**Background**
Liquid-cooled servers are swapped while their coolant loop runs. Technicians need a hand-operated, non-spill coupling body for the end of a coolant hose. It takes a valved insert fixed to the server.

The maker is a fluid-fittings firm with moulding, casting, machining, pressing, plating, welding and assembly. It has suppliers for springs, seals, fasteners and forgings.

**Goals**
- Connect and release with one hand, without tools.
- Connect with 60 N or less, unpressurised. Release with 30 N or less of thumb force at 7 bar.
- Lose no more than 0.05 ml from this half at each disconnection.
- Pass 1.5 l/min with a drop of 0.3 bar or less across the coupled pair. No passage may be tighter than a 3 mm bore (7 mm²).
- Show supply or return at a glance, with a mark that lasts.

**Constraints**
- Volume: 50,000 a year.
- Coolant: water with 25% propylene glycol, −15 to 100 °C.
- Pressure: vacuum to 12 bar, coupled or not; proof at 36 bar.
- Loads: a 20 N hose tug while coupled at 12 bar; a 90 N thumb press.
- Hose: reinforced, 6.4 mm bore; it must stay on at 12 bar under the same tug.
- Size: 60 mm long, 18 mm wide and 25 mm high at most; 40 g at most.
- Neighbours hang at 20 mm pitch, so fingers reach only from above and below.
- Insert: nose 7.9 mm in diameter; collar 9.5 mm, with a land of 0.7 mm at most and its back face 8.8 mm from the tip; 7.4 mm diameter behind the collar. Inside, a 5 mm throat 1.4 mm long opens into a 6.4 mm bore. Its flush valve must be pushed in 5.8 mm and then presses back with 12 N.

## Design

**What pushes the two halves apart**

The insert seals on its 7.9 mm nose, an area of 49 mm². At 12 bar that gives 59 N. My valve spring will add about 24 N, the insert's valve 12 N and the hose tug 20 N, so the latch must hold 115 N. I size it for 142 N.

Shut, the valve must hold the same pressure alone, and also a vacuum that tries to draw it open.

**A valve with no pocket to spill**

A poppet seated behind the nose seals is the simple answer. But the 8.1 mm seal bore would stay full of coolant for about 7 mm in front of it: 51.5 mm² × 7 mm = 0.36 ml, seven times the allowance.

So I use a fixed stem with a sliding sleeve round it. Shut, the stem's head and the sleeve's end form one face, 8.6 mm inside the mouth. Only the lead-in gaps round the seals hold coolant, about 0.02 ml. The insert's nose pushes the sleeve back, while the stem holds the insert's valve in place and so opens it.

Two four-lobed rings in the bore seal first on the sleeve and then on the insert. An O-ring in the stem's head seals inside the sleeve. The front bore ring is centred 1.65 mm behind the closed face and the head ring 2.35 mm, so that the nose is sealed before the valve opens.

Pressure acts on the sleeve between its 8 and 5 mm seals, about 31 mm², and pushes it forward onto the housing's shoulder. Vacuum pulls it back with only 3 N. The valve spring, of 0.9 mm wire, gives 1.51 N/mm × 10.3 mm = 15.6 N shut. That also has to beat seal drag, which I estimate at 10 N.

The sleeve has 6.5 mm of stroke and is latched at 5.8 mm. The latch needs 0.2 mm of the remaining 0.7 mm to drop in; the rest is for tolerances. An insert with the full 0.7 mm land uses only about 0.4 mm, as its collar then meets the lead-in cone. At the stop the spring is 10.7 mm long, against about 9 mm solid.

**A latch for a thumb that comes from above**

A ball lock with a sliding ring is the usual rival. At 20 mm pitch, even a 16 mm ring leaves 4 mm between neighbours, too little for finger and thumb to grip it from the sides.

I choose a plate that slides across the mouth, with a thumb pad on top. The insert's collar rides up a 30 degree ramp and cams the plate down; a spring under the pad lifts it again behind the collar. The lip overlaps the collar by 1.0 mm at its middle. It clears after 1.3 mm as drawn, and the travel is 1.9 mm because the pad rocks and the insert has play.

The lip's back is square. A sloped one would release more easily, but would also let the load work it open. The overlap is about 8.4 mm², so 142 N gives a mean pressure of 17 MPa. The plate passes this to the slot's front wall.

Two hooked legs stop the plate on its way up. Hooks and ledges rise 20 degrees toward the rear, so a blow from a slipping thumb draws them together. On the way down, a saddle under the pad meets the barrel and takes the thumb's force.

**A metal body in two pieces**

The slot leaves two bridges, 0.8 mm thick at their thinnest and 3.8 mm² each, between the rim and the rest of the barrel. At 142 N their mean tension is 142 / 7.5 = 19 MPa. The lip pulls about 3.6 mm below the axis, so bending adds 142 × 3.6 × 3.5 / 18.6 = 96 MPa at their edges. Whether half-hard brass bears this isn't shown yet: the bending of the 1.4 mm rim between the bridges comes on top and has to be worked out for this load too.

A moulded body 18 mm wide would also carry this. But its two seal grooves are undercuts, which a plain core pin cannot leave. They would have to be cut afterwards or built up from extra pieces, with more joints under pressure. I turn the body from C360 brass and plate it with nickel and chrome.

The 8.7 mm spring cannot pass the 8.1 mm seal bore, so the valve goes in from the rear. The barb end then screws over the housing's spigot on an M12 × 0.5 thread, with an O-ring ahead of the thread. At 36 bar the joint carries 123 mm² × 3.6 MPa = 442 N. The cup's 0.9 mm wall sees 25 MPa in hoop.

**Holding the hose**

The tail is 6.4 mm, with two 8.6 mm ridges. They slope toward the tip and are square toward the cup. The hose stretches by 34% over them and relaxes on the plain lengths behind. Between the ridges, 7.2 mm of plain tail takes a stainless ear clamp with a 5 mm band. It is packed with each body, in the size that suits the hose's outside, and is closed with its ear upward, clear of the neighbours. The clamp isn't in the model yet. The 4.2 mm bore gives 13.9 mm².

**Making 50,000 a year**

Both brass pieces are turned in two chuckings. The housing's seal bore and grooves are cut from the mouth in one chucking, which keeps them concentric; its slot, spring seat and hook pockets are then milled.

Latch, sleeve, stem and colour ring are injection moulded in PPSU, which stands hot coolant. The latch's PPSU is filled with PTFE, to ease its sliding should the grease be gone. The latch is parted through its plate, so the plate's working faces need no draft. The sleeve's sealing faces come from polished steel. The stem's seal groove is skimmed to remove the parting line.

The blue ring is pressed 0.1 mm tight on the spigot between shoulder and cup, and the latch is blue too. Blue marks the supply; a return body has both in red. Colour in the material cannot wear off like paint.

The springs are coiled from 301 stainless wire. The seals are bought in EPDM: two X-rings 7.65 × 1.78, one O-ring 3 × 1.2 and one 10.5 × 1.

**Order of assembly**

1. Fold the bore rings into their grooves from the mouth.
2. Press on the colour ring, then slide the body O-ring over a cone that covers the thread.
3. Load sleeve, valve spring and stem, with its head ring fitted, from the rear.
4. Screw on the barb end to 3 N m with precoated thread lock.
5. Grease lip and slot, set the latch spring in its seat and push the latch down until its hooks catch.
6. Leak test shut and coupled.

**Check against the brief**

- **Size:** met. 56 mm long, 16 mm wide and about 22 mm high. Neighbours at 20 mm pitch clear by 4 mm.
- **Mass:** met by estimate. About 3.5 cm³ of brass gives 30 g, the rest about 3 g and the hose clamp about 1 g.
- **Passage:** met. The tightest place is round the exposed head ring in the insert's bore: π/4 × (6.4² − 5.5²) = 8.4 mm².
- **Pressure drop:** to be tested. 1.5 l/min through 8.4 mm² is 3 m/s, a velocity head of 0.045 bar, so the pair may lose up to six heads.
- **Spill:** to be tested; 0.02 ml by geometry.
- **Vacuum, 12 bar and 36 bar proof:** wall stresses are low; sealing is to be tested. Coupled at proof: missed. The latch carries 176 + 36 = 212 N, more than I size it for. That puts 212 / 8.4 = 25 MPa on the lip and (19 + 96) × 212 / 142 = 172 MPa at the bridges' edges, before the rim's bending is counted. How far the 1.4 mm rim in front of the slot bends between the bridges, and how thick rim, bridges and lip must then be, has still to be worked out, and the result tested. Above about 8 bar, pressure on the closed stem beats the spring and moves its head forward by its 0.2 mm of end play.
- **Temperature:** the materials suit the range. Creep of the loaded lip at 100 °C is to be tested.
- **Connecting force:** about 50 N (springs 36, drag 10, ramp 3), to be tested. At 12 bar it rises to about 110 N, the price of a full-size nose seal.
- **Release at 7 bar:** met by estimate, and only while greased. Thrust is 70 N and rubs on two faces: 2 × 0.1 × 70 + 4 = 18 N. Dry, at the friction of 0.2 that I expect of plain PPSU, it is 32 N or more: missed. This is what the square lip costs. So the latch is moulded in PTFE-filled PPSU. To release dry with 30 N, its friction must stay below (30 − 4) / (2 × 70) = 0.186; until that is measured, dry release counts as missed.
- **Tug while coupled:** with the tug along the axis, 115 N against 142 N sized for; short-term strength isn't shown until the rim's bending is known, and the rim must be thickened if that proves too much; creep as above. A sideways tug is to be tested.
- **Thumb press of 90 N:** the saddle takes it; to be tested.
- **Hose grip:** to be tested. Pressure over the ridges plus the tug gives about 90 N, and 34% is a large stretch for reinforced hose. A hose that blows off sprays hot coolant, so a clamp holds it between the ridges. Even a narrow band is 5 mm wide and would ride up on ridges only 4.2 mm apart; the 7.2 mm here leaves it about 1 mm on either side.
- **Colour mark:** met. Ring and latch are blue on a supply body and red on a return body.
- **One-handed use without tools:** to be tested with the forces above. The pressed plate stands 0.4 mm proud below the barrel, so the finger must sit behind it.

One more weakness: a pad let go half-way on a loaded lip can stay there until the insert is pushed home. It may slip off later under pressure, so the instructions packed with each body say to push the insert home whenever the pad has been pressed and the halves are still joined. That doesn't remove the hazard: half-way, the latch spring gives about 3 N against 2 × 0.1 × 70 = 14 N of friction at 7 bar. It stays open until the latch is changed to return under load, or the buyer accepts the instruction as enough; neither has happened yet.

The model that follows is the supply body. Its lip, bridges and rim aren't yet sized for proof while coupled, and it can't go into production without that.

design.py (build123d, millimetres) builds the pieces and their assembly, and ends with product, the parts list, where each made piece names the folder of its shop programs. Its other words: bodies: what moves as one, the first standing still; joins: how the copies of a body hold; joints: a tree, each at 0 in the pose drawn; stops: copies that meet at the end of a range; springs: their two ends; order: each copy with the way it comes from, and how far; show: about six seconds of the product at work; stands: false if it is held, hung or bolted down; mounted: what a wall, door or bench holds; part_of: the larger machine; yearly: how many are made in a year; spec: the ratings, loads, sizes and flows of such a product; tools: tool points with their payload; tolerances: datums, sizes and fits that matter, by piece.

FILE: design.py
"""Non-spill coupling body with thumb latch and hose barb. The axis is Y, and the mouth lies at y = 0."""
from math import asin, atan2, copysign, cos, hypot, radians, sin, tan

from build123d import *


# Housing
BARREL_D, BARREL_END, RIM_R = 16.0, 14.4, 1.0
WAIST_D, WAIST_START, WAIST_END, FLARE_END = 12.7, 16.9, 21.7, 23.6
CUP_D, RING_Y = 14.3, 24.6
MOUTH_D, MOUTH_CHAMFER = 9.6, 0.25
MOUTH_END, SEAL_BORE_D, LEAD_ANGLE = 6.6, 8.1, 20  # the cone that leads an insert's nose in
SHOULDER_Y, SPRING_BORE_D = 15.8, 9.0
GROOVE_D, GROOVE_W, GROOVE_YS = 11.0, 2.1, (9.2, 12.1)  # for X-rings AS568-011
SPIGOT_D, SPIGOT_END = 12.4, 33.8
THREAD_D, THREAD_PITCH, THREAD_Y = 12.0, 0.5, 29.6  # M12 x 0.5; the cup's floor seats on the spigot's end
GLAND_D, GLAND_Y, GLAND_W = 10.9, 27.3, 1.4  # for an O-ring 10.5 x 1
FENCE_D, FENCE_W = 12.2, 0.4  # the wall between that ring and the thread
SLOT_Y, SLOT_W, SLOT_L = 3.6, 4.4, 14.4
SEAT_Y, SEAT_D, SEAT_Z = 9.4, 4.5, 6.3  # the latch spring's seat
POCKET_X, POCKET_Y, POCKET_D, LEDGE_Z = 5.5, 5.6, 2.5, -3.0  # ledges for the latch's hooks
RAKE = 20  # ledges and hooks rise toward the rear, so that the hooks draw in as the latch strikes them
EDGE, SEAL_EDGE = 0.2, 0.1

# Barb end: for hose of 1/4 in (6.35 mm) bore
CUP_Y, CUP_END, LENGTH = 26.5, 34.5, 56.0
TAIL_D, SLOPE = 6.4, 30
ROOT_D = 8.7  # where the cup's conical back meets the tail's root
RIDGE_D, RIDGE_YS, RIDGE_W, RIDGE_R = 8.6, (40.5, 50.9), 1.3, 0.4  # a 5 mm band clamp fits between the ridges
FLOW_D = 4.2
CUP_BORE_D, CUP_LEAD_D, CUP_LEAD_L, RELIEF_W = 12.5, 13.0, 0.5, 1.0
RECESS_D, RECESS_CHAMFER, END_PLAY = 10.0, 0.4, 0.2  # takes the stem's flange without clamping it

# Colour ring
RING_W = 1.8
RING_BORE_D = 12.3  # tight on the spigot

# The insert is a separate product and follows no standard. It is taken to have a nose of 7.9 with a throat of 5 x 1.4
# and a bore of 6.4, a collar of 9.5, and a latch groove of 7.4 over a bore of 5.8

# Thumb latch, as it stands when locked
TRAVEL, PLATE_T, PLATE_L, DRAFT = 1.9, 4.2, 14.1, 0.5
LIP_RISE = 1.5  # the centre of the ring that carries the lip; the pad goes down further, as it rocks on its saddle
OPENING_D, LIP_D, RAMP_D, RAMP_ANGLE, LAND = 9.8, 7.5, 9.6, 30, 1.5
PAD_R, PAD_DRAFT, PAD_EDGE_R = 5.0, 4, 0.8
NOSE_Y, NOSE_Z, NOSE_R, PAD_RISE, CROWN_Z = 8.1, 6.0, 7.0, 8, -3.0
PARTING_Z, FLARE_Z, FLARE, HEEL_Y, HEEL_Z, TIP_Z = 7.0, 7.7, 15, 7.0, 9.1, 11.5  # the pad's underside
CHANNEL_W, CHANNEL_Z, SPRING_TOP = 4.8, 11.4, 11.8
PANEL_W, PANEL_END, PANEL_Z, PANEL_R, PANEL_DEPTH = 6.3, 4.8, 8.9, 0.6, 0.2
SLIT, SLIT_TOP, LEG_X, LEG_W, LEG_T = 1.0, 2.0, 4.7, 1.3, 1.2  # two short springy legs behind the ring that carries the lip
FOOT_R, HOOK_H, HOOK_REACH = 8.0, 1.4, 0.5
CORING_X, CORING_Z, CORING_D = 4.3, 7.5, 2.2  # two pockets in the plate's back keep its top corners from sinking

# Valve
FACE_Y, STROKE = 8.6, 6.5  # latched at 5.8; the rest lets the latch drop in
SLEEVE_D, SLEEVE_BORE_D, COLLAR_D, COLLAR_W = 8.0, 5.0, 8.8, 1.0
SLEEVE_TIP_D, SLEEVE_MOUTH_D, SLEEVE_REAR_D = 7.3, 5.7, 5.6  # each lead-in starts clear of its seal
HEAD_D, PILOT_D, HEAD_L, HEAD_GROOVE_D, HEAD_GROOVE_W = 4.7, 4.9, 3.6, 3.1, 1.5
HEAD_LAND = 1.6  # the head seal holds until the front bore seal has taken the insert
RIB_D, RIB_T, TUBE_D, TUBE_Y, FLANGE_D, FLANGE_W = 4.7, 1.1, 6.6, 29.0, 9.8, 1.0
GATE_FLAT = 0.3  # keeps the gate's scar clear of the bore

# Springs
VALVE_SPRING = {"wire": 0.9, "outer": 8.7, "active_coils": 8, "free_length": 27.5}
LATCH_SPRING = {"wire": 0.4, "outer": 4.3, "active_coils": 3.5, "free_length": 7.5}

# Seals: bore and cord
BORE_SEAL, HEAD_SEAL, BODY_SEAL = (7.65, 1.78), (3.0, 1.2), (10.5, 1.0)

AXIS_Z = BARREL_D / 2
LEAD_RUN = 1 / (2 * tan(radians(LEAD_ANGLE)))  # a lead-in's length for each mm of diameter
SEAL_BORE_Y = MOUTH_END + (MOUTH_D - SEAL_BORE_D) * LEAD_RUN
FENCE_END = GLAND_Y + GLAND_W + FENCE_W
FLANGE_Y = SPIGOT_END + END_PLAY
STEM_END = FLANGE_Y + FLANGE_W
HEAD_GROOVE_Y, HEAD_END = FACE_Y + HEAD_LAND, FACE_Y + HEAD_L
COLLAR_END = SHOULDER_Y + COLLAR_W
STOP_Y = COLLAR_END + STROKE
PLATE_FRONT, PLATE_BACK, FOOT_Z = SLOT_Y - PLATE_T / 2, SLOT_Y + PLATE_T / 2, LIP_RISE - FOOT_R
LEG_Y, HOOK_Y = PLATE_BACK - LEG_T, SLOT_Y + SLOT_W / 2 + HOOK_REACH
LEDGE = Plane(Location((0, POCKET_Y, LEDGE_Z), (RAKE, 0, 0)))
VALVE_SPRING["fitted_length"] = FLANGE_Y - COLLAR_END
LATCH_SPRING["fitted_length"] = SPRING_TOP - SEAT_Z


def seal_groove(front_d, floor_d, rear_d, y, width):
    """The outline of a groove in a bore or a shaft, with both edges broken."""
    step = copysign(2 * SEAL_EDGE, floor_d - front_d)
    return [(front_d, y - SEAL_EDGE), (front_d + step, y), (floor_d, y), (floor_d, y + width), (rear_d + step, y + width),
            (rear_d, y + width + SEAL_EDGE)]


# Turned outlines, from front to back: (diameter, y) or (diameter, y, corner radius)
HOUSING_OUTSIDE = [
    (BARREL_D, 0, RIM_R), (BARREL_D, BARREL_END, 3.5), (WAIST_D, WAIST_START, 2.5), (WAIST_D, WAIST_END, 4),
    (CUP_D, FLARE_END, 2), (CUP_D, RING_Y, EDGE), (SPIGOT_D, RING_Y), (SPIGOT_D, GLAND_Y), (FENCE_D, GLAND_Y + GLAND_W / 2),
    (FENCE_D, FENCE_END), (THREAD_D, FENCE_END + EDGE), (THREAD_D, SPIGOT_END - 0.35), (THREAD_D - 0.7, SPIGOT_END)]
MOUTH = [(MOUTH_D + 2 * MOUTH_CHAMFER, 0), (MOUTH_D, MOUTH_CHAMFER), (MOUTH_D, MOUTH_END), (SEAL_BORE_D, SEAL_BORE_Y)]
SPRING_BORE = [
    (SEAL_BORE_D, SHOULDER_Y - EDGE), (SEAL_BORE_D + 2 * SEAL_EDGE, SHOULDER_Y), (SPRING_BORE_D, SHOULDER_Y),
    (SPRING_BORE_D, SPIGOT_END - EDGE), (SPRING_BORE_D + EDGE, SPIGOT_END)]
RIDGE_RUN = (RIDGE_D - TAIL_D) / 2 / tan(radians(SLOPE))
BACK_END = CUP_END + (CUP_D - ROOT_D) / 2 * tan(radians(SLOPE))
ROOT_Y = BACK_END + (ROOT_D - TAIL_D) / 2 / tan(radians(SLOPE))
BARB_OUTSIDE = [
    (CUP_D, CUP_Y, EDGE), (CUP_D, CUP_END, 0.5), (ROOT_D, BACK_END, 0.8), (TAIL_D, ROOT_Y, 1),
    *[corner for y in RIDGE_YS for corner in (
        (TAIL_D, y, RIDGE_R), (RIDGE_D, y, RIDGE_R), (RIDGE_D, y + RIDGE_W, RIDGE_R), (TAIL_D, y + RIDGE_W + RIDGE_RUN, 1))],
    (TAIL_D, LENGTH, 0.5)]
CUP_MOUTH = [(CUP_LEAD_D, CUP_Y), (CUP_BORE_D, CUP_Y + CUP_LEAD_L), (CUP_BORE_D, THREAD_Y - EDGE)]
RECESS = [(RECESS_D, SPIGOT_END), (RECESS_D, STEM_END - RECESS_CHAMFER), (RECESS_D - 2 * RECESS_CHAMFER, STEM_END)]
BORE_GROOVES = [seal_groove(SEAL_BORE_D, GROOVE_D, SEAL_BORE_D, y, GROOVE_W) for y in GROOVE_YS]
GLAND = seal_groove(SPIGOT_D, GLAND_D, FENCE_D, GLAND_Y, GLAND_W)
HEAD_GROOVE = seal_groove(HEAD_D, HEAD_GROOVE_D, PILOT_D, HEAD_GROOVE_Y, HEAD_GROOVE_W)


def turned(*corners):
    """The half section through these corners, revolved about Y."""
    with BuildPart() as body:
        with BuildSketch() as section:
            with BuildLine():
                Polyline([(d / 2, y) for d, y, *_ in corners], close=True)
            make_face()
            for d, y, *radius in corners:
                if radius:
                    fillet(section.vertices().sort_by_distance((d / 2, y))[0], *radius)
        revolve(axis=Axis.Y)
    return body.part


def ring(inner, outer, y, width):
    return turned((inner, y), (outer, y), (outer, y + width), (inner, y + width))


def make_housing():
    with BuildPart() as housing:
        add(turned(*HOUSING_OUTSIDE, *reversed(MOUTH + SPRING_BORE)))
        for groove in (*BORE_GROOVES, [(CUP_D, GLAND[0][1]), *GLAND, (CUP_D, GLAND[-1][1])]):
            add(turned(*groove), mode=Mode.SUBTRACT)
        with BuildSketch():  # latch slot
            with Locations((0, SLOT_Y)):
                SlotOverall(SLOT_L, SLOT_W)
        extrude(amount=BARREL_D, both=True, mode=Mode.SUBTRACT)
        with BuildSketch(Plane.XY.offset(SEAT_Z)):  # spring seat
            with Locations((0, SEAT_Y)):
                Circle(SEAT_D / 2)
        extrude(amount=BARREL_D, mode=Mode.SUBTRACT)
        with BuildSketch(LEDGE):  # hook pockets
            with Locations((POCKET_X, 0), (-POCKET_X, 0)):
                Circle(POCKET_D / 2)
        extrude(amount=-BARREL_D, mode=Mode.SUBTRACT)
    return housing.part


def make_barb_end():
    with BuildPart() as end:
        add(turned(*BARB_OUTSIDE, (FLOW_D, LENGTH), (FLOW_D, STEM_END), *reversed(RECESS), (THREAD_D, SPIGOT_END),
                   (THREAD_D, THREAD_Y - EDGE), *reversed(CUP_MOUTH)))
        add(ring(FLOW_D, CUP_BORE_D, SPIGOT_END - RELIEF_W, RELIEF_W), mode=Mode.SUBTRACT)  # thread relief
    return end.part


def make_colour_ring():
    return ring(RING_BORE_D, CUP_D, RING_Y, RING_W)


def pad_top(below=0.0):
    """All that lies under the pad's crowned top, or under a skin so far below it."""
    r, rise = NOSE_R - below, radians(PAD_RISE)
    crest, run = Vector(NOSE_Y - r * sin(rise), NOSE_Z + r * cos(rise)), 2 * PAD_R
    end = crest + Vector(run, run * tan(rise))
    with BuildPart() as dome:
        with BuildSketch(Plane.YZ):
            with BuildLine():
                RadiusArc((NOSE_Y - r, NOSE_Z), crest, r)
                Polyline(crest, end, (end.X, CROWN_Z), (NOSE_Y - r, CROWN_Z), (NOSE_Y - r, NOSE_Z))
            make_face()
        revolve(axis=Axis((0, 0, CROWN_Z), (0, 1, 0)))
    return dome.part.rotate(Axis((0, 0, CROWN_Z), (0, 1, 0)), 180)


def under_pad():
    """The room behind the plate and under the pad, whose saddle stops on the barrel."""
    tip = SEAT_Y + PAD_R + 1
    with BuildPart() as room:
        with BuildSketch(Plane.YZ):
            Polygon((SLOT_Y + 0.5, PARTING_Z), (HEEL_Y, PARTING_Z), (HEEL_Y, HEEL_Z - 0.4), (SLOT_Y + 0.8, HEEL_Z - 0.4), align=None)
        extrude(amount=SLOT_L, both=True)
        with BuildSketch(Plane.XY.offset(FLARE_Z)) as plate:  # the plate's round ends flare into the pad's flanks, above the slot
            with Locations((0, SLOT_Y)):
                SlotOverall(PLATE_L, PLATE_T)
        extrude(amount=NOSE_R, taper=-FLARE, mode=Mode.SUBTRACT)
        extrude(plate.sketch, amount=PARTING_Z - FLARE_Z, mode=Mode.SUBTRACT)
        with BuildSketch(Plane.YZ):
            Polygon((PLATE_BACK, PARTING_Z), (tip, PARTING_Z), (tip, TIP_Z), (HEEL_Y, HEEL_Z), (PLATE_BACK, HEEL_Z), align=None)
        extrude(amount=SLOT_L, both=True)
        with BuildSketch(Plane.XZ.offset(-PLATE_BACK)):  # saddle
            with Locations((0, TRAVEL)):
                Circle(BARREL_D / 2)
            split(bisect_by=Plane.XZ.offset(-PARTING_Z), keep=Keep.BOTTOM)
        extrude(amount=PLATE_BACK - SEAT_Y)
    return room.part


def spring_channel():
    """The channel under the pad, open to the rear, with the spring's round seat in its roof."""
    with BuildPart() as channel:
        with BuildSketch(Plane.XZ.offset(-SEAT_Y)):
            with Locations((0, CHANNEL_Z)):
                RectangleRounded(CHANNEL_W, CHANNEL_Z - PARTING_Z, 0.4, align=(Align.CENTER, Align.MAX))
        extrude(amount=-PAD_R - 1, taper=-2 * DRAFT)
        with Locations((0, SEAT_Y, SPRING_TOP)):
            Cylinder(SEAT_D / 2, SPRING_TOP - HEEL_Z + 1, align=(Align.CENTER, Align.CENTER, Align.MAX))
    return channel.part


def latch_opening():
    """The oblong opening, which clears the mouth when the pad is down; the lip, cut to fit the groove; and its ramp."""
    back, land = Plane.XZ.offset(-PLATE_BACK), Plane.XZ.offset(LAND - PLATE_BACK)
    with BuildPart() as opening:
        with BuildSketch(back):
            with Locations((0, (LIP_RISE + TRAVEL) / 2)):
                SlotCenterToCenter(TRAVEL - LIP_RISE, OPENING_D, rotation=90)
        extrude(amount=PLATE_BACK, taper=-DRAFT)
        with BuildSketch(back):
            with Locations(Location((0, 0), 90)):
                Circle(LIP_D / 2)
        extrude(amount=PLATE_BACK, taper=-DRAFT)
        with BuildSketch(land):
            with Locations(Location((0, LIP_RISE), 90)):
                Circle(RAMP_D / 2)
        extrude(amount=PLATE_T, dir=(0, -cos(radians(RAMP_ANGLE)), -sin(radians(RAMP_ANGLE))))
    return opening.part


def latch_pad():
    end_x, end_r = (PLATE_L - PLATE_T) / 2, PLATE_T / 2
    flank = atan2(end_x, SEAT_Y - SLOT_Y) - asin((PAD_R - end_r) / hypot(end_x, SEAT_Y - SLOT_Y))
    out = Vector(cos(flank), sin(flank))
    shoulder, tail = Vector(end_x, SLOT_Y) + out * end_r, Vector(0, SEAT_Y) + out * PAD_R
    with BuildPart() as panel:
        with BuildSketch(Plane.XY.offset(PANEL_Z)):
            RectangleRounded(PANEL_W, 2 * PANEL_END, PANEL_R)
        extrude(amount=NOSE_R, taper=-PAD_DRAFT)
        fillet(panel.edges().group_by(Axis.Z)[0], 0.8 * PANEL_R)
        add(pad_top(PANEL_DEPTH), mode=Mode.SUBTRACT)
    with BuildPart() as pad:
        with BuildSketch(Plane.XY.offset(PARTING_Z)):
            with BuildLine():
                RadiusArc((end_x, PLATE_FRONT), shoulder, -end_r)
                Line(shoulder, tail)
                mirror(about=Plane.YZ)
                Line((-end_x, PLATE_FRONT), (end_x, PLATE_FRONT))
                RadiusArc(tail, (-tail.X, tail.Y), -PAD_R)
            make_face()
        extrude(amount=NOSE_R, dir=(0, 0, 1), taper=PAD_DRAFT)
        add(pad_top(), mode=Mode.INTERSECT)
        fillet(pad.edges().filter_by(lambda e: e.bounding_box().min.Z > PARTING_Z and e in pad.edges(Select.NEW)), PAD_EDGE_R)
        add(panel.part, mode=Mode.SUBTRACT)
    return pad.part


def leg_slit():
    """The slit round three sides of a leg, rounded at the leg's root and behind the lip."""
    with BuildPart() as slit:
        with BuildSketch(Plane.XY.offset(SLIT_TOP)) as outline:
            with Locations((LEG_X - SLIT, LEG_Y - SLIT)):
                Rectangle(SLOT_W, SLOT_W, align=Align.MIN)
            with Locations((LEG_X, LEG_Y)):
                Rectangle(LEG_W, SLOT_W, align=Align.MIN, mode=Mode.SUBTRACT)
            fillet(outline.vertices().sort_by_distance((0, 0, 0))[0], 0.8 * SLIT)
        extrude(amount=SLIT_TOP - FOOT_Z + 2, dir=(0, 0, -1), taper=-DRAFT)
        fillet(slit.edges().group_by(Axis.Z)[-1], 0.4 * SLIT)
    return slit.part


def latch_hook():
    """Its crest follows the plate's round end, so that it overlaps the ledge evenly."""
    with BuildPart() as hook:
        with BuildSketch(Plane.YZ.offset(LEG_X - SLIT / 2)):
            Polygon((LEG_Y + 0.3, LEDGE_Z - HOOK_H), (PLATE_BACK - 0.2, LEDGE_Z - HOOK_H),
                    *[(y, LEDGE_Z + (y - POCKET_Y) * tan(radians(RAKE))) for y in (HOOK_Y + EDGE, LEG_Y + 0.3)], align=None)
        extrude(amount=LEG_W + SLIT, dir=(1, 0, 0))
        with BuildSketch():
            with Locations((0, HOOK_Y - PLATE_T / 2)):
                SlotOverall(PLATE_L, PLATE_T)
        extrude(amount=FOOT_Z, mode=Mode.INTERSECT)
    return hook.part


def latch_plate():
    """Its faces are parallel, so that the lip lies flat on the collar and the plate flat on the slot's front wall."""
    slit, hook = leg_slit(), latch_hook()
    with BuildPart() as plate:
        with BuildSketch(Plane.XY.offset(PARTING_Z)):
            with Locations((0, SLOT_Y)):
                SlotOverall(PLATE_L, PLATE_T)
        extrude(amount=FOOT_Z - 1 - PARTING_Z)
        add(hook)
        mirror(hook, about=Plane.YZ)
        add(slit, mode=Mode.SUBTRACT)
        mirror(slit, about=Plane.YZ, mode=Mode.SUBTRACT)
        with BuildSketch(Plane.XZ):  # the foot is rounded like the barrel
            with Locations((0, LIP_RISE)):
                Circle(FOOT_R)
                Rectangle(2 * FOOT_R, FOOT_R, align=(Align.CENTER, Align.MIN))
        extrude(amount=-SEAT_Y, mode=Mode.INTERSECT)
    return plate.part


def latch_coring():
    with BuildPart() as pockets:
        with BuildSketch(Plane.XZ.offset(-SLOT_Y)):
            with Locations((CORING_X, CORING_Z), (-CORING_X, CORING_Z)):
                Circle(CORING_D / 2)
        extrude(amount=-PLATE_T, taper=-2 * DRAFT)
    return pockets.part


def make_thumb_latch():
    with BuildPart() as latch:
        add(latch_pad())
        add([under_pad(), spring_channel()], mode=Mode.SUBTRACT)
        add(latch_plate())
        add([latch_opening(), latch_coring()], mode=Mode.SUBTRACT)
    return latch.part


def make_valve_sleeve():
    """Cones lead the seals onto its outside and onto the parallel land in its bore."""
    draft = 2 * tan(radians(DRAFT))
    nose_d = SLEEVE_D - (SHOULDER_Y - GROOVE_YS[0]) * draft
    nose_y = FACE_Y + (nose_d - SLEEVE_TIP_D) * LEAD_RUN
    land_y = FACE_Y + (SLEEVE_MOUTH_D - SLEEVE_BORE_D) * LEAD_RUN
    rear_y = HEAD_END + (SLEEVE_REAR_D - SLEEVE_BORE_D) * LEAD_RUN
    with BuildPart() as sleeve:
        add(turned((SLEEVE_TIP_D, FACE_Y), (nose_d, nose_y, 0.5), (SLEEVE_D, SHOULDER_Y), (COLLAR_D, SHOULDER_Y),
                   (COLLAR_D, COLLAR_END), (SLEEVE_REAR_D + (COLLAR_END - rear_y) * draft, COLLAR_END), (SLEEVE_REAR_D, rear_y),
                   (SLEEVE_BORE_D, HEAD_END), (SLEEVE_BORE_D, land_y, 0.5), (SLEEVE_MOUTH_D, FACE_Y)))
        split(bisect_by=Plane.XY.offset(COLLAR_D / 2 - GATE_FLAT), keep=Keep.BOTTOM)
    return sleeve.part


def stem_bore():
    return turned((0, STOP_Y + 1.8), (FLOW_D - 0.2, TUBE_Y - 2, 1), (FLOW_D, STEM_END), (0, STEM_END))

def make_valve_stem():
    """Four ribs run from head to tube. The sleeve guides them, their shoulders stop it, and the coolant passes between."""
    with BuildPart() as stem:
        add(turned((0, HEAD_END), (RIB_D, HEAD_END), (RIB_D, STOP_Y, 0.3), (TUBE_D, STOP_Y), (TUBE_D, TUBE_Y), (0, TUBE_Y)))
        with BuildSketch(Plane.XZ) as cross:
            Rectangle(RIB_T, 2 * TUBE_D)
            Rectangle(2 * TUBE_D, RIB_T)
            fillet(cross.vertices().sort_by_distance((0, 0, 0))[:4], 0.3)
        extrude(amount=-STEM_END, mode=Mode.INTERSECT)
        add(turned((0, FACE_Y), (HEAD_D, FACE_Y, 0.4), *HEAD_GROOVE, (PILOT_D, HEAD_END), (0, HEAD_END + 0.8)))
        add(turned((0, TUBE_Y), (TUBE_D, TUBE_Y), (TUBE_D, FLANGE_Y), (FLANGE_D, FLANGE_Y), (FLANGE_D, STEM_END - RECESS_CHAMFER),
                   (FLANGE_D - 2 * RECESS_CHAMFER, STEM_END), (0, STEM_END)))
        add(stem_bore(), mode=Mode.SUBTRACT)
        split(bisect_by=Plane.XY.offset(FLANGE_D / 2 - GATE_FLAT), keep=Keep.BOTTOM)
    return stem.part


def make_spring(wire, outer, fitted_length, **_):  # the tube that the fitted coils fill
    with BuildPart() as spring:
        with BuildSketch():
            Circle(outer / 2)
            Circle(outer / 2 - wire, mode=Mode.SUBTRACT)
        extrude(amount=fitted_length)
    return spring.part


def make_valve_spring():
    return make_spring(**VALVE_SPRING)


def make_latch_spring():
    return make_spring(**LATCH_SPRING)


def make_o_ring(bore, cord):
    with BuildPart() as seal:
        Torus((bore + cord) / 2, cord / 2)
    return seal.part

def make_x_ring(bore, cord):
    with BuildPart() as seal:
        with BuildSketch(Plane.XZ):
            with Locations(((bore + cord) / 2, 0)):
                Rectangle(0.75 * cord, 0.75 * cord)
                with GridLocations(0.6 * cord, 0.6 * cord, 2, 2):
                    Circle(0.2 * cord)
        revolve(axis=Axis.Z)
    return seal.part


def on_axis(y):
    """The place of a ring or spring whose own axis is Z."""
    return Location((0, y, AXIS_Z), (-90, 0, 0))


if __name__ == "__main__":
    level, bore_seal = Location((0, 0, AXIS_Z)), make_x_ring(*BORE_SEAL)
    assembly = Compound(children=[
        level * make_housing(),  # Housing-1
        level * make_barb_end(),  # Barb end-1
        level * make_colour_ring(),  # Colour ring-1
        level * make_thumb_latch(),  # Thumb latch-1
        Location((0, SEAT_Y, AXIS_Z + SEAT_Z)) * make_latch_spring(),  # Latch spring-1
        level * make_valve_sleeve(),  # Valve sleeve-1
        level * make_valve_stem(),  # Valve stem-1
        on_axis(COLLAR_END) * make_valve_spring(),  # Valve spring-1
        *[on_axis(y + GROOVE_W / 2) * bore_seal for y in GROOVE_YS],  # Bore seal
        on_axis(HEAD_GROOVE_Y + HEAD_GROOVE_W / 2) * make_o_ring(*HEAD_SEAL),  # Head seal-1
        on_axis(GLAND_Y + GLAND_W / 2) * make_o_ring(*BODY_SEAL),  # Body seal-1
    ])

THREAD = {"d": THREAD_D, "pitch": THREAD_PITCH}
product = {
    "name": "Non-spill coupling body with thumb latch and hose barb",
    "yearly": 50000,
    "part_of": "liquid cooling loop of a server",
    "stands": False,
    "mounted": ["Barb end-1"],  # it hangs on a hose, not on a wall
    "pieces": {
        "Housing": {"folder": "housing", "material": "brass C360", "finish": "chrome",
                    "threads": [{"male": True, **THREAD, "from": [0, THREAD_Y, 0], "to": [0, SPIGOT_END, 0]}]},
        "Barb end": {"folder": "barb_end", "material": "brass C360", "finish": "chrome",
                     "threads": [{"male": False, **THREAD, "from": [0, THREAD_Y, 0], "to": [0, SPIGOT_END - RELIEF_W, 0]}]},
        "Colour ring": {"folder": "colour_ring", "material": "PPSU", "finish": "#2a5cc0 plastic"},
        "Thumb latch": {"folder": "thumb_latch", "material": "PPSU with PTFE", "finish": "#1440c0 plastic"},
        "Valve sleeve": {"folder": "valve_sleeve", "material": "PPSU", "finish": "#d8c79a plastic"},
        "Valve stem": {"folder": "valve_stem", "material": "PPSU", "finish": "#d8c79a plastic"},
        "Valve spring": {"folder": "valve_spring", "material": "stainless spring steel 301", "finish": "stainless steel"},
        "Latch spring": {"folder": "latch_spring", "material": "stainless spring steel 301", "finish": "stainless steel"},
        "Bore seal": {"bought": "X-ring 7.65 x 1.78 EPDM (AS568-011)", "material": "rubber EPDM", "finish": "black rubber"},
        "Head seal": {"bought": "ORING 3x1.2", "material": "rubber EPDM", "finish": "black rubber"},
        "Body seal": {"bought": "ORING 10.5x1", "material": "rubber EPDM", "finish": "black rubber"},
    },
    "bodies": {"body": ["Housing-1"], "latch": ["Thumb latch-1"], "sleeve": ["Valve sleeve-1"]},
    "joins": [
        ["Thumb latch-1", "Housing-1", "snap"],  # its hooks snap in once; it then slides in the slot
        ["Colour ring-1", "Housing-1", "press"],
        ["Barb end-1", "Housing-1", "glue"],  # precoated epoxy thread lock on the M12 thread, good to 150 C
    ],
    "joints": [
        {"name": "latch", "type": "slide", "on": "body", "moves": "latch", "at": [0, SLOT_Y, AXIS_Z], "axis": [0, 0, -1], "range": [0, TRAVEL]},
        {"name": "valve", "type": "slide", "on": "body", "moves": "sleeve", "at": [0, SHOULDER_Y, AXIS_Z], "axis": [0, 1, 0], "range": [0, STROKE]},
    ],
    "stops": [
        {"joint": "latch", "at": 0, "between": ["Thumb latch-1", "Housing-1"]},
        {"joint": "latch", "at": TRAVEL, "between": ["Thumb latch-1", "Housing-1"]},
        {"joint": "valve", "at": 0, "between": ["Valve sleeve-1", "Housing-1"]},
        {"joint": "valve", "at": STROKE, "between": ["Valve sleeve-1", "Valve stem-1"]},
    ],
    "springs": [
        {"copy": "Latch spring-1", "from": ["body", [0, SEAT_Y, AXIS_Z + SEAT_Z]], "to": ["latch", [0, SEAT_Y, AXIS_Z + SPRING_TOP]]},
        {"copy": "Valve spring-1", "from": ["sleeve", [0, COLLAR_END, AXIS_Z]], "to": ["body", [0, FLANGE_Y, AXIS_Z]]},
    ],
    # Seals, lip and slot get a film of PFPE grease. The X-rings are folded into their grooves, and the O-rings slid into
    # theirs over fitting cones that cover the head and the thread
    "order": [
        {"put": ["Housing-1"]},
        {"put": ["Bore seal-2"], "from": [0, -1, 0], "travel": 18},
        {"put": ["Bore seal-1"], "from": [0, -1, 0], "travel": 15},
        {"put": ["Colour ring-1"], "from": [0, 1, 0], "travel": 12},
        {"put": ["Body seal-1"], "from": [0, 1, 0], "travel": 10},
        {"put": ["Valve sleeve-1"], "from": [0, 1, 0], "travel": 27},
        {"put": ["Valve spring-1"], "from": [0, 1, 0], "travel": 20},
        {"group": "stem", "steps": [{"put": ["Valve stem-1"]}, {"put": ["Head seal-1"], "from": [0, -1, 0], "travel": 6}]},
        {"put": ["@stem"], "from": [0, 1, 0], "travel": 27},
        {"put": ["Barb end-1"], "from": [0, 1, 0], "travel": 10},  # screwed on to 3 N m, with a key in the slot and the cup in a soft collet
        {"put": ["Latch spring-1"], "from": [0, 0, 1], "travel": 6},
        {"put": ["Thumb latch-1"], "from": [0, 0, 1], "travel": 17},
    ],
    "show": [
        {"move": {"latch": TRAVEL, "valve": STROKE}, "seconds": 1.5},
        {"move": {"latch": 0}, "seconds": 0.7},
        {"move": {"latch": TRAVEL}, "seconds": 1.5},
        {"move": {"valve": 0}, "seconds": 1.3},
        {"move": {"latch": 0}, "seconds": 1},
    ],
    "tolerances": {  # the faces that seals bear on, and those that guide them
        "Housing": {"features": [{"at": [d / 2, y, 0], "size": size, "ra": 0.8} for d, y, size in (
            *((GROOVE_D, y + GROOVE_W / 2, "JS9") for y in GROOVE_YS), (SEAL_BORE_D, SHOULDER_Y - 1, "H8"),
            (GLAND_D, GLAND_Y + GLAND_W / 2, "h9"))]},
        "Barb end": {"features": [{"at": [CUP_BORE_D / 2, GLAND_Y + GLAND_W / 2, 0], "size": "H9", "ra": 0.8}]},
        "Valve sleeve": {"features": [{"at": [d / 2, y, 0], "size": [-0.05, 0.05], "ra": 0.8} for d, y in (  # from polished steel
            (SLEEVE_D, SHOULDER_Y - 1), (SLEEVE_BORE_D, HEAD_GROOVE_Y + HEAD_GROOVE_W / 2))]},
        "Valve stem": {"features": [{"at": [d / 2, y, 0], "size": "js10", "ra": 0.8} for d, y in (
            (HEAD_GROOVE_D, HEAD_GROOVE_Y + HEAD_GROOVE_W / 2), (PILOT_D, HEAD_END - EDGE))]},
    },
    "spec": {
        "size": [BARREL_D, LENGTH, None],
        "mates": [["Barb end-1", "hose barb 1/4 in"]],
        "celsius": [-17, 115],
        "swap": {"pull": [0, 1, 0], "grip": "Housing-1", "release": "latch", "tools": False},
        "loop": {"of": "PG25", "lpm": 1.9, "drop_bar": 0.3, "bar": 13.8},
        "flows": [{"of": "PG25", "bar": 13.8, "in": [0, LENGTH - 1, AXIS_Z], "out": [0, MOUTH_END - 1, AXIS_Z],
                   "open": {"valve": STROKE}, "shut": {"valve": 0}, "bore": 3.2}],  # at the valve a ring of no less area
        "loads": [{"in": "Housing-1", "bar": 13.8}, {"in": "Barb end-1", "bar": 13.8},
                  {"joint": "latch", "newtons": 30},
                  {"on": "Thumb latch-1", "newtons": 100, "way": [0, 0, -1], "at": [0, SEAT_Y, AXIS_Z + NOSE_Z + NOSE_R]},  # a thumb's full force
                  {"on": "Thumb latch-1", "newtons": 142, "way": [0, -1, 0], "at": [0, PLATE_BACK, AXIS_Z - (LIP_D + MOUTH_D) / 4]},
                  {"joint": "valve", "newtons": 60}],
    },
}
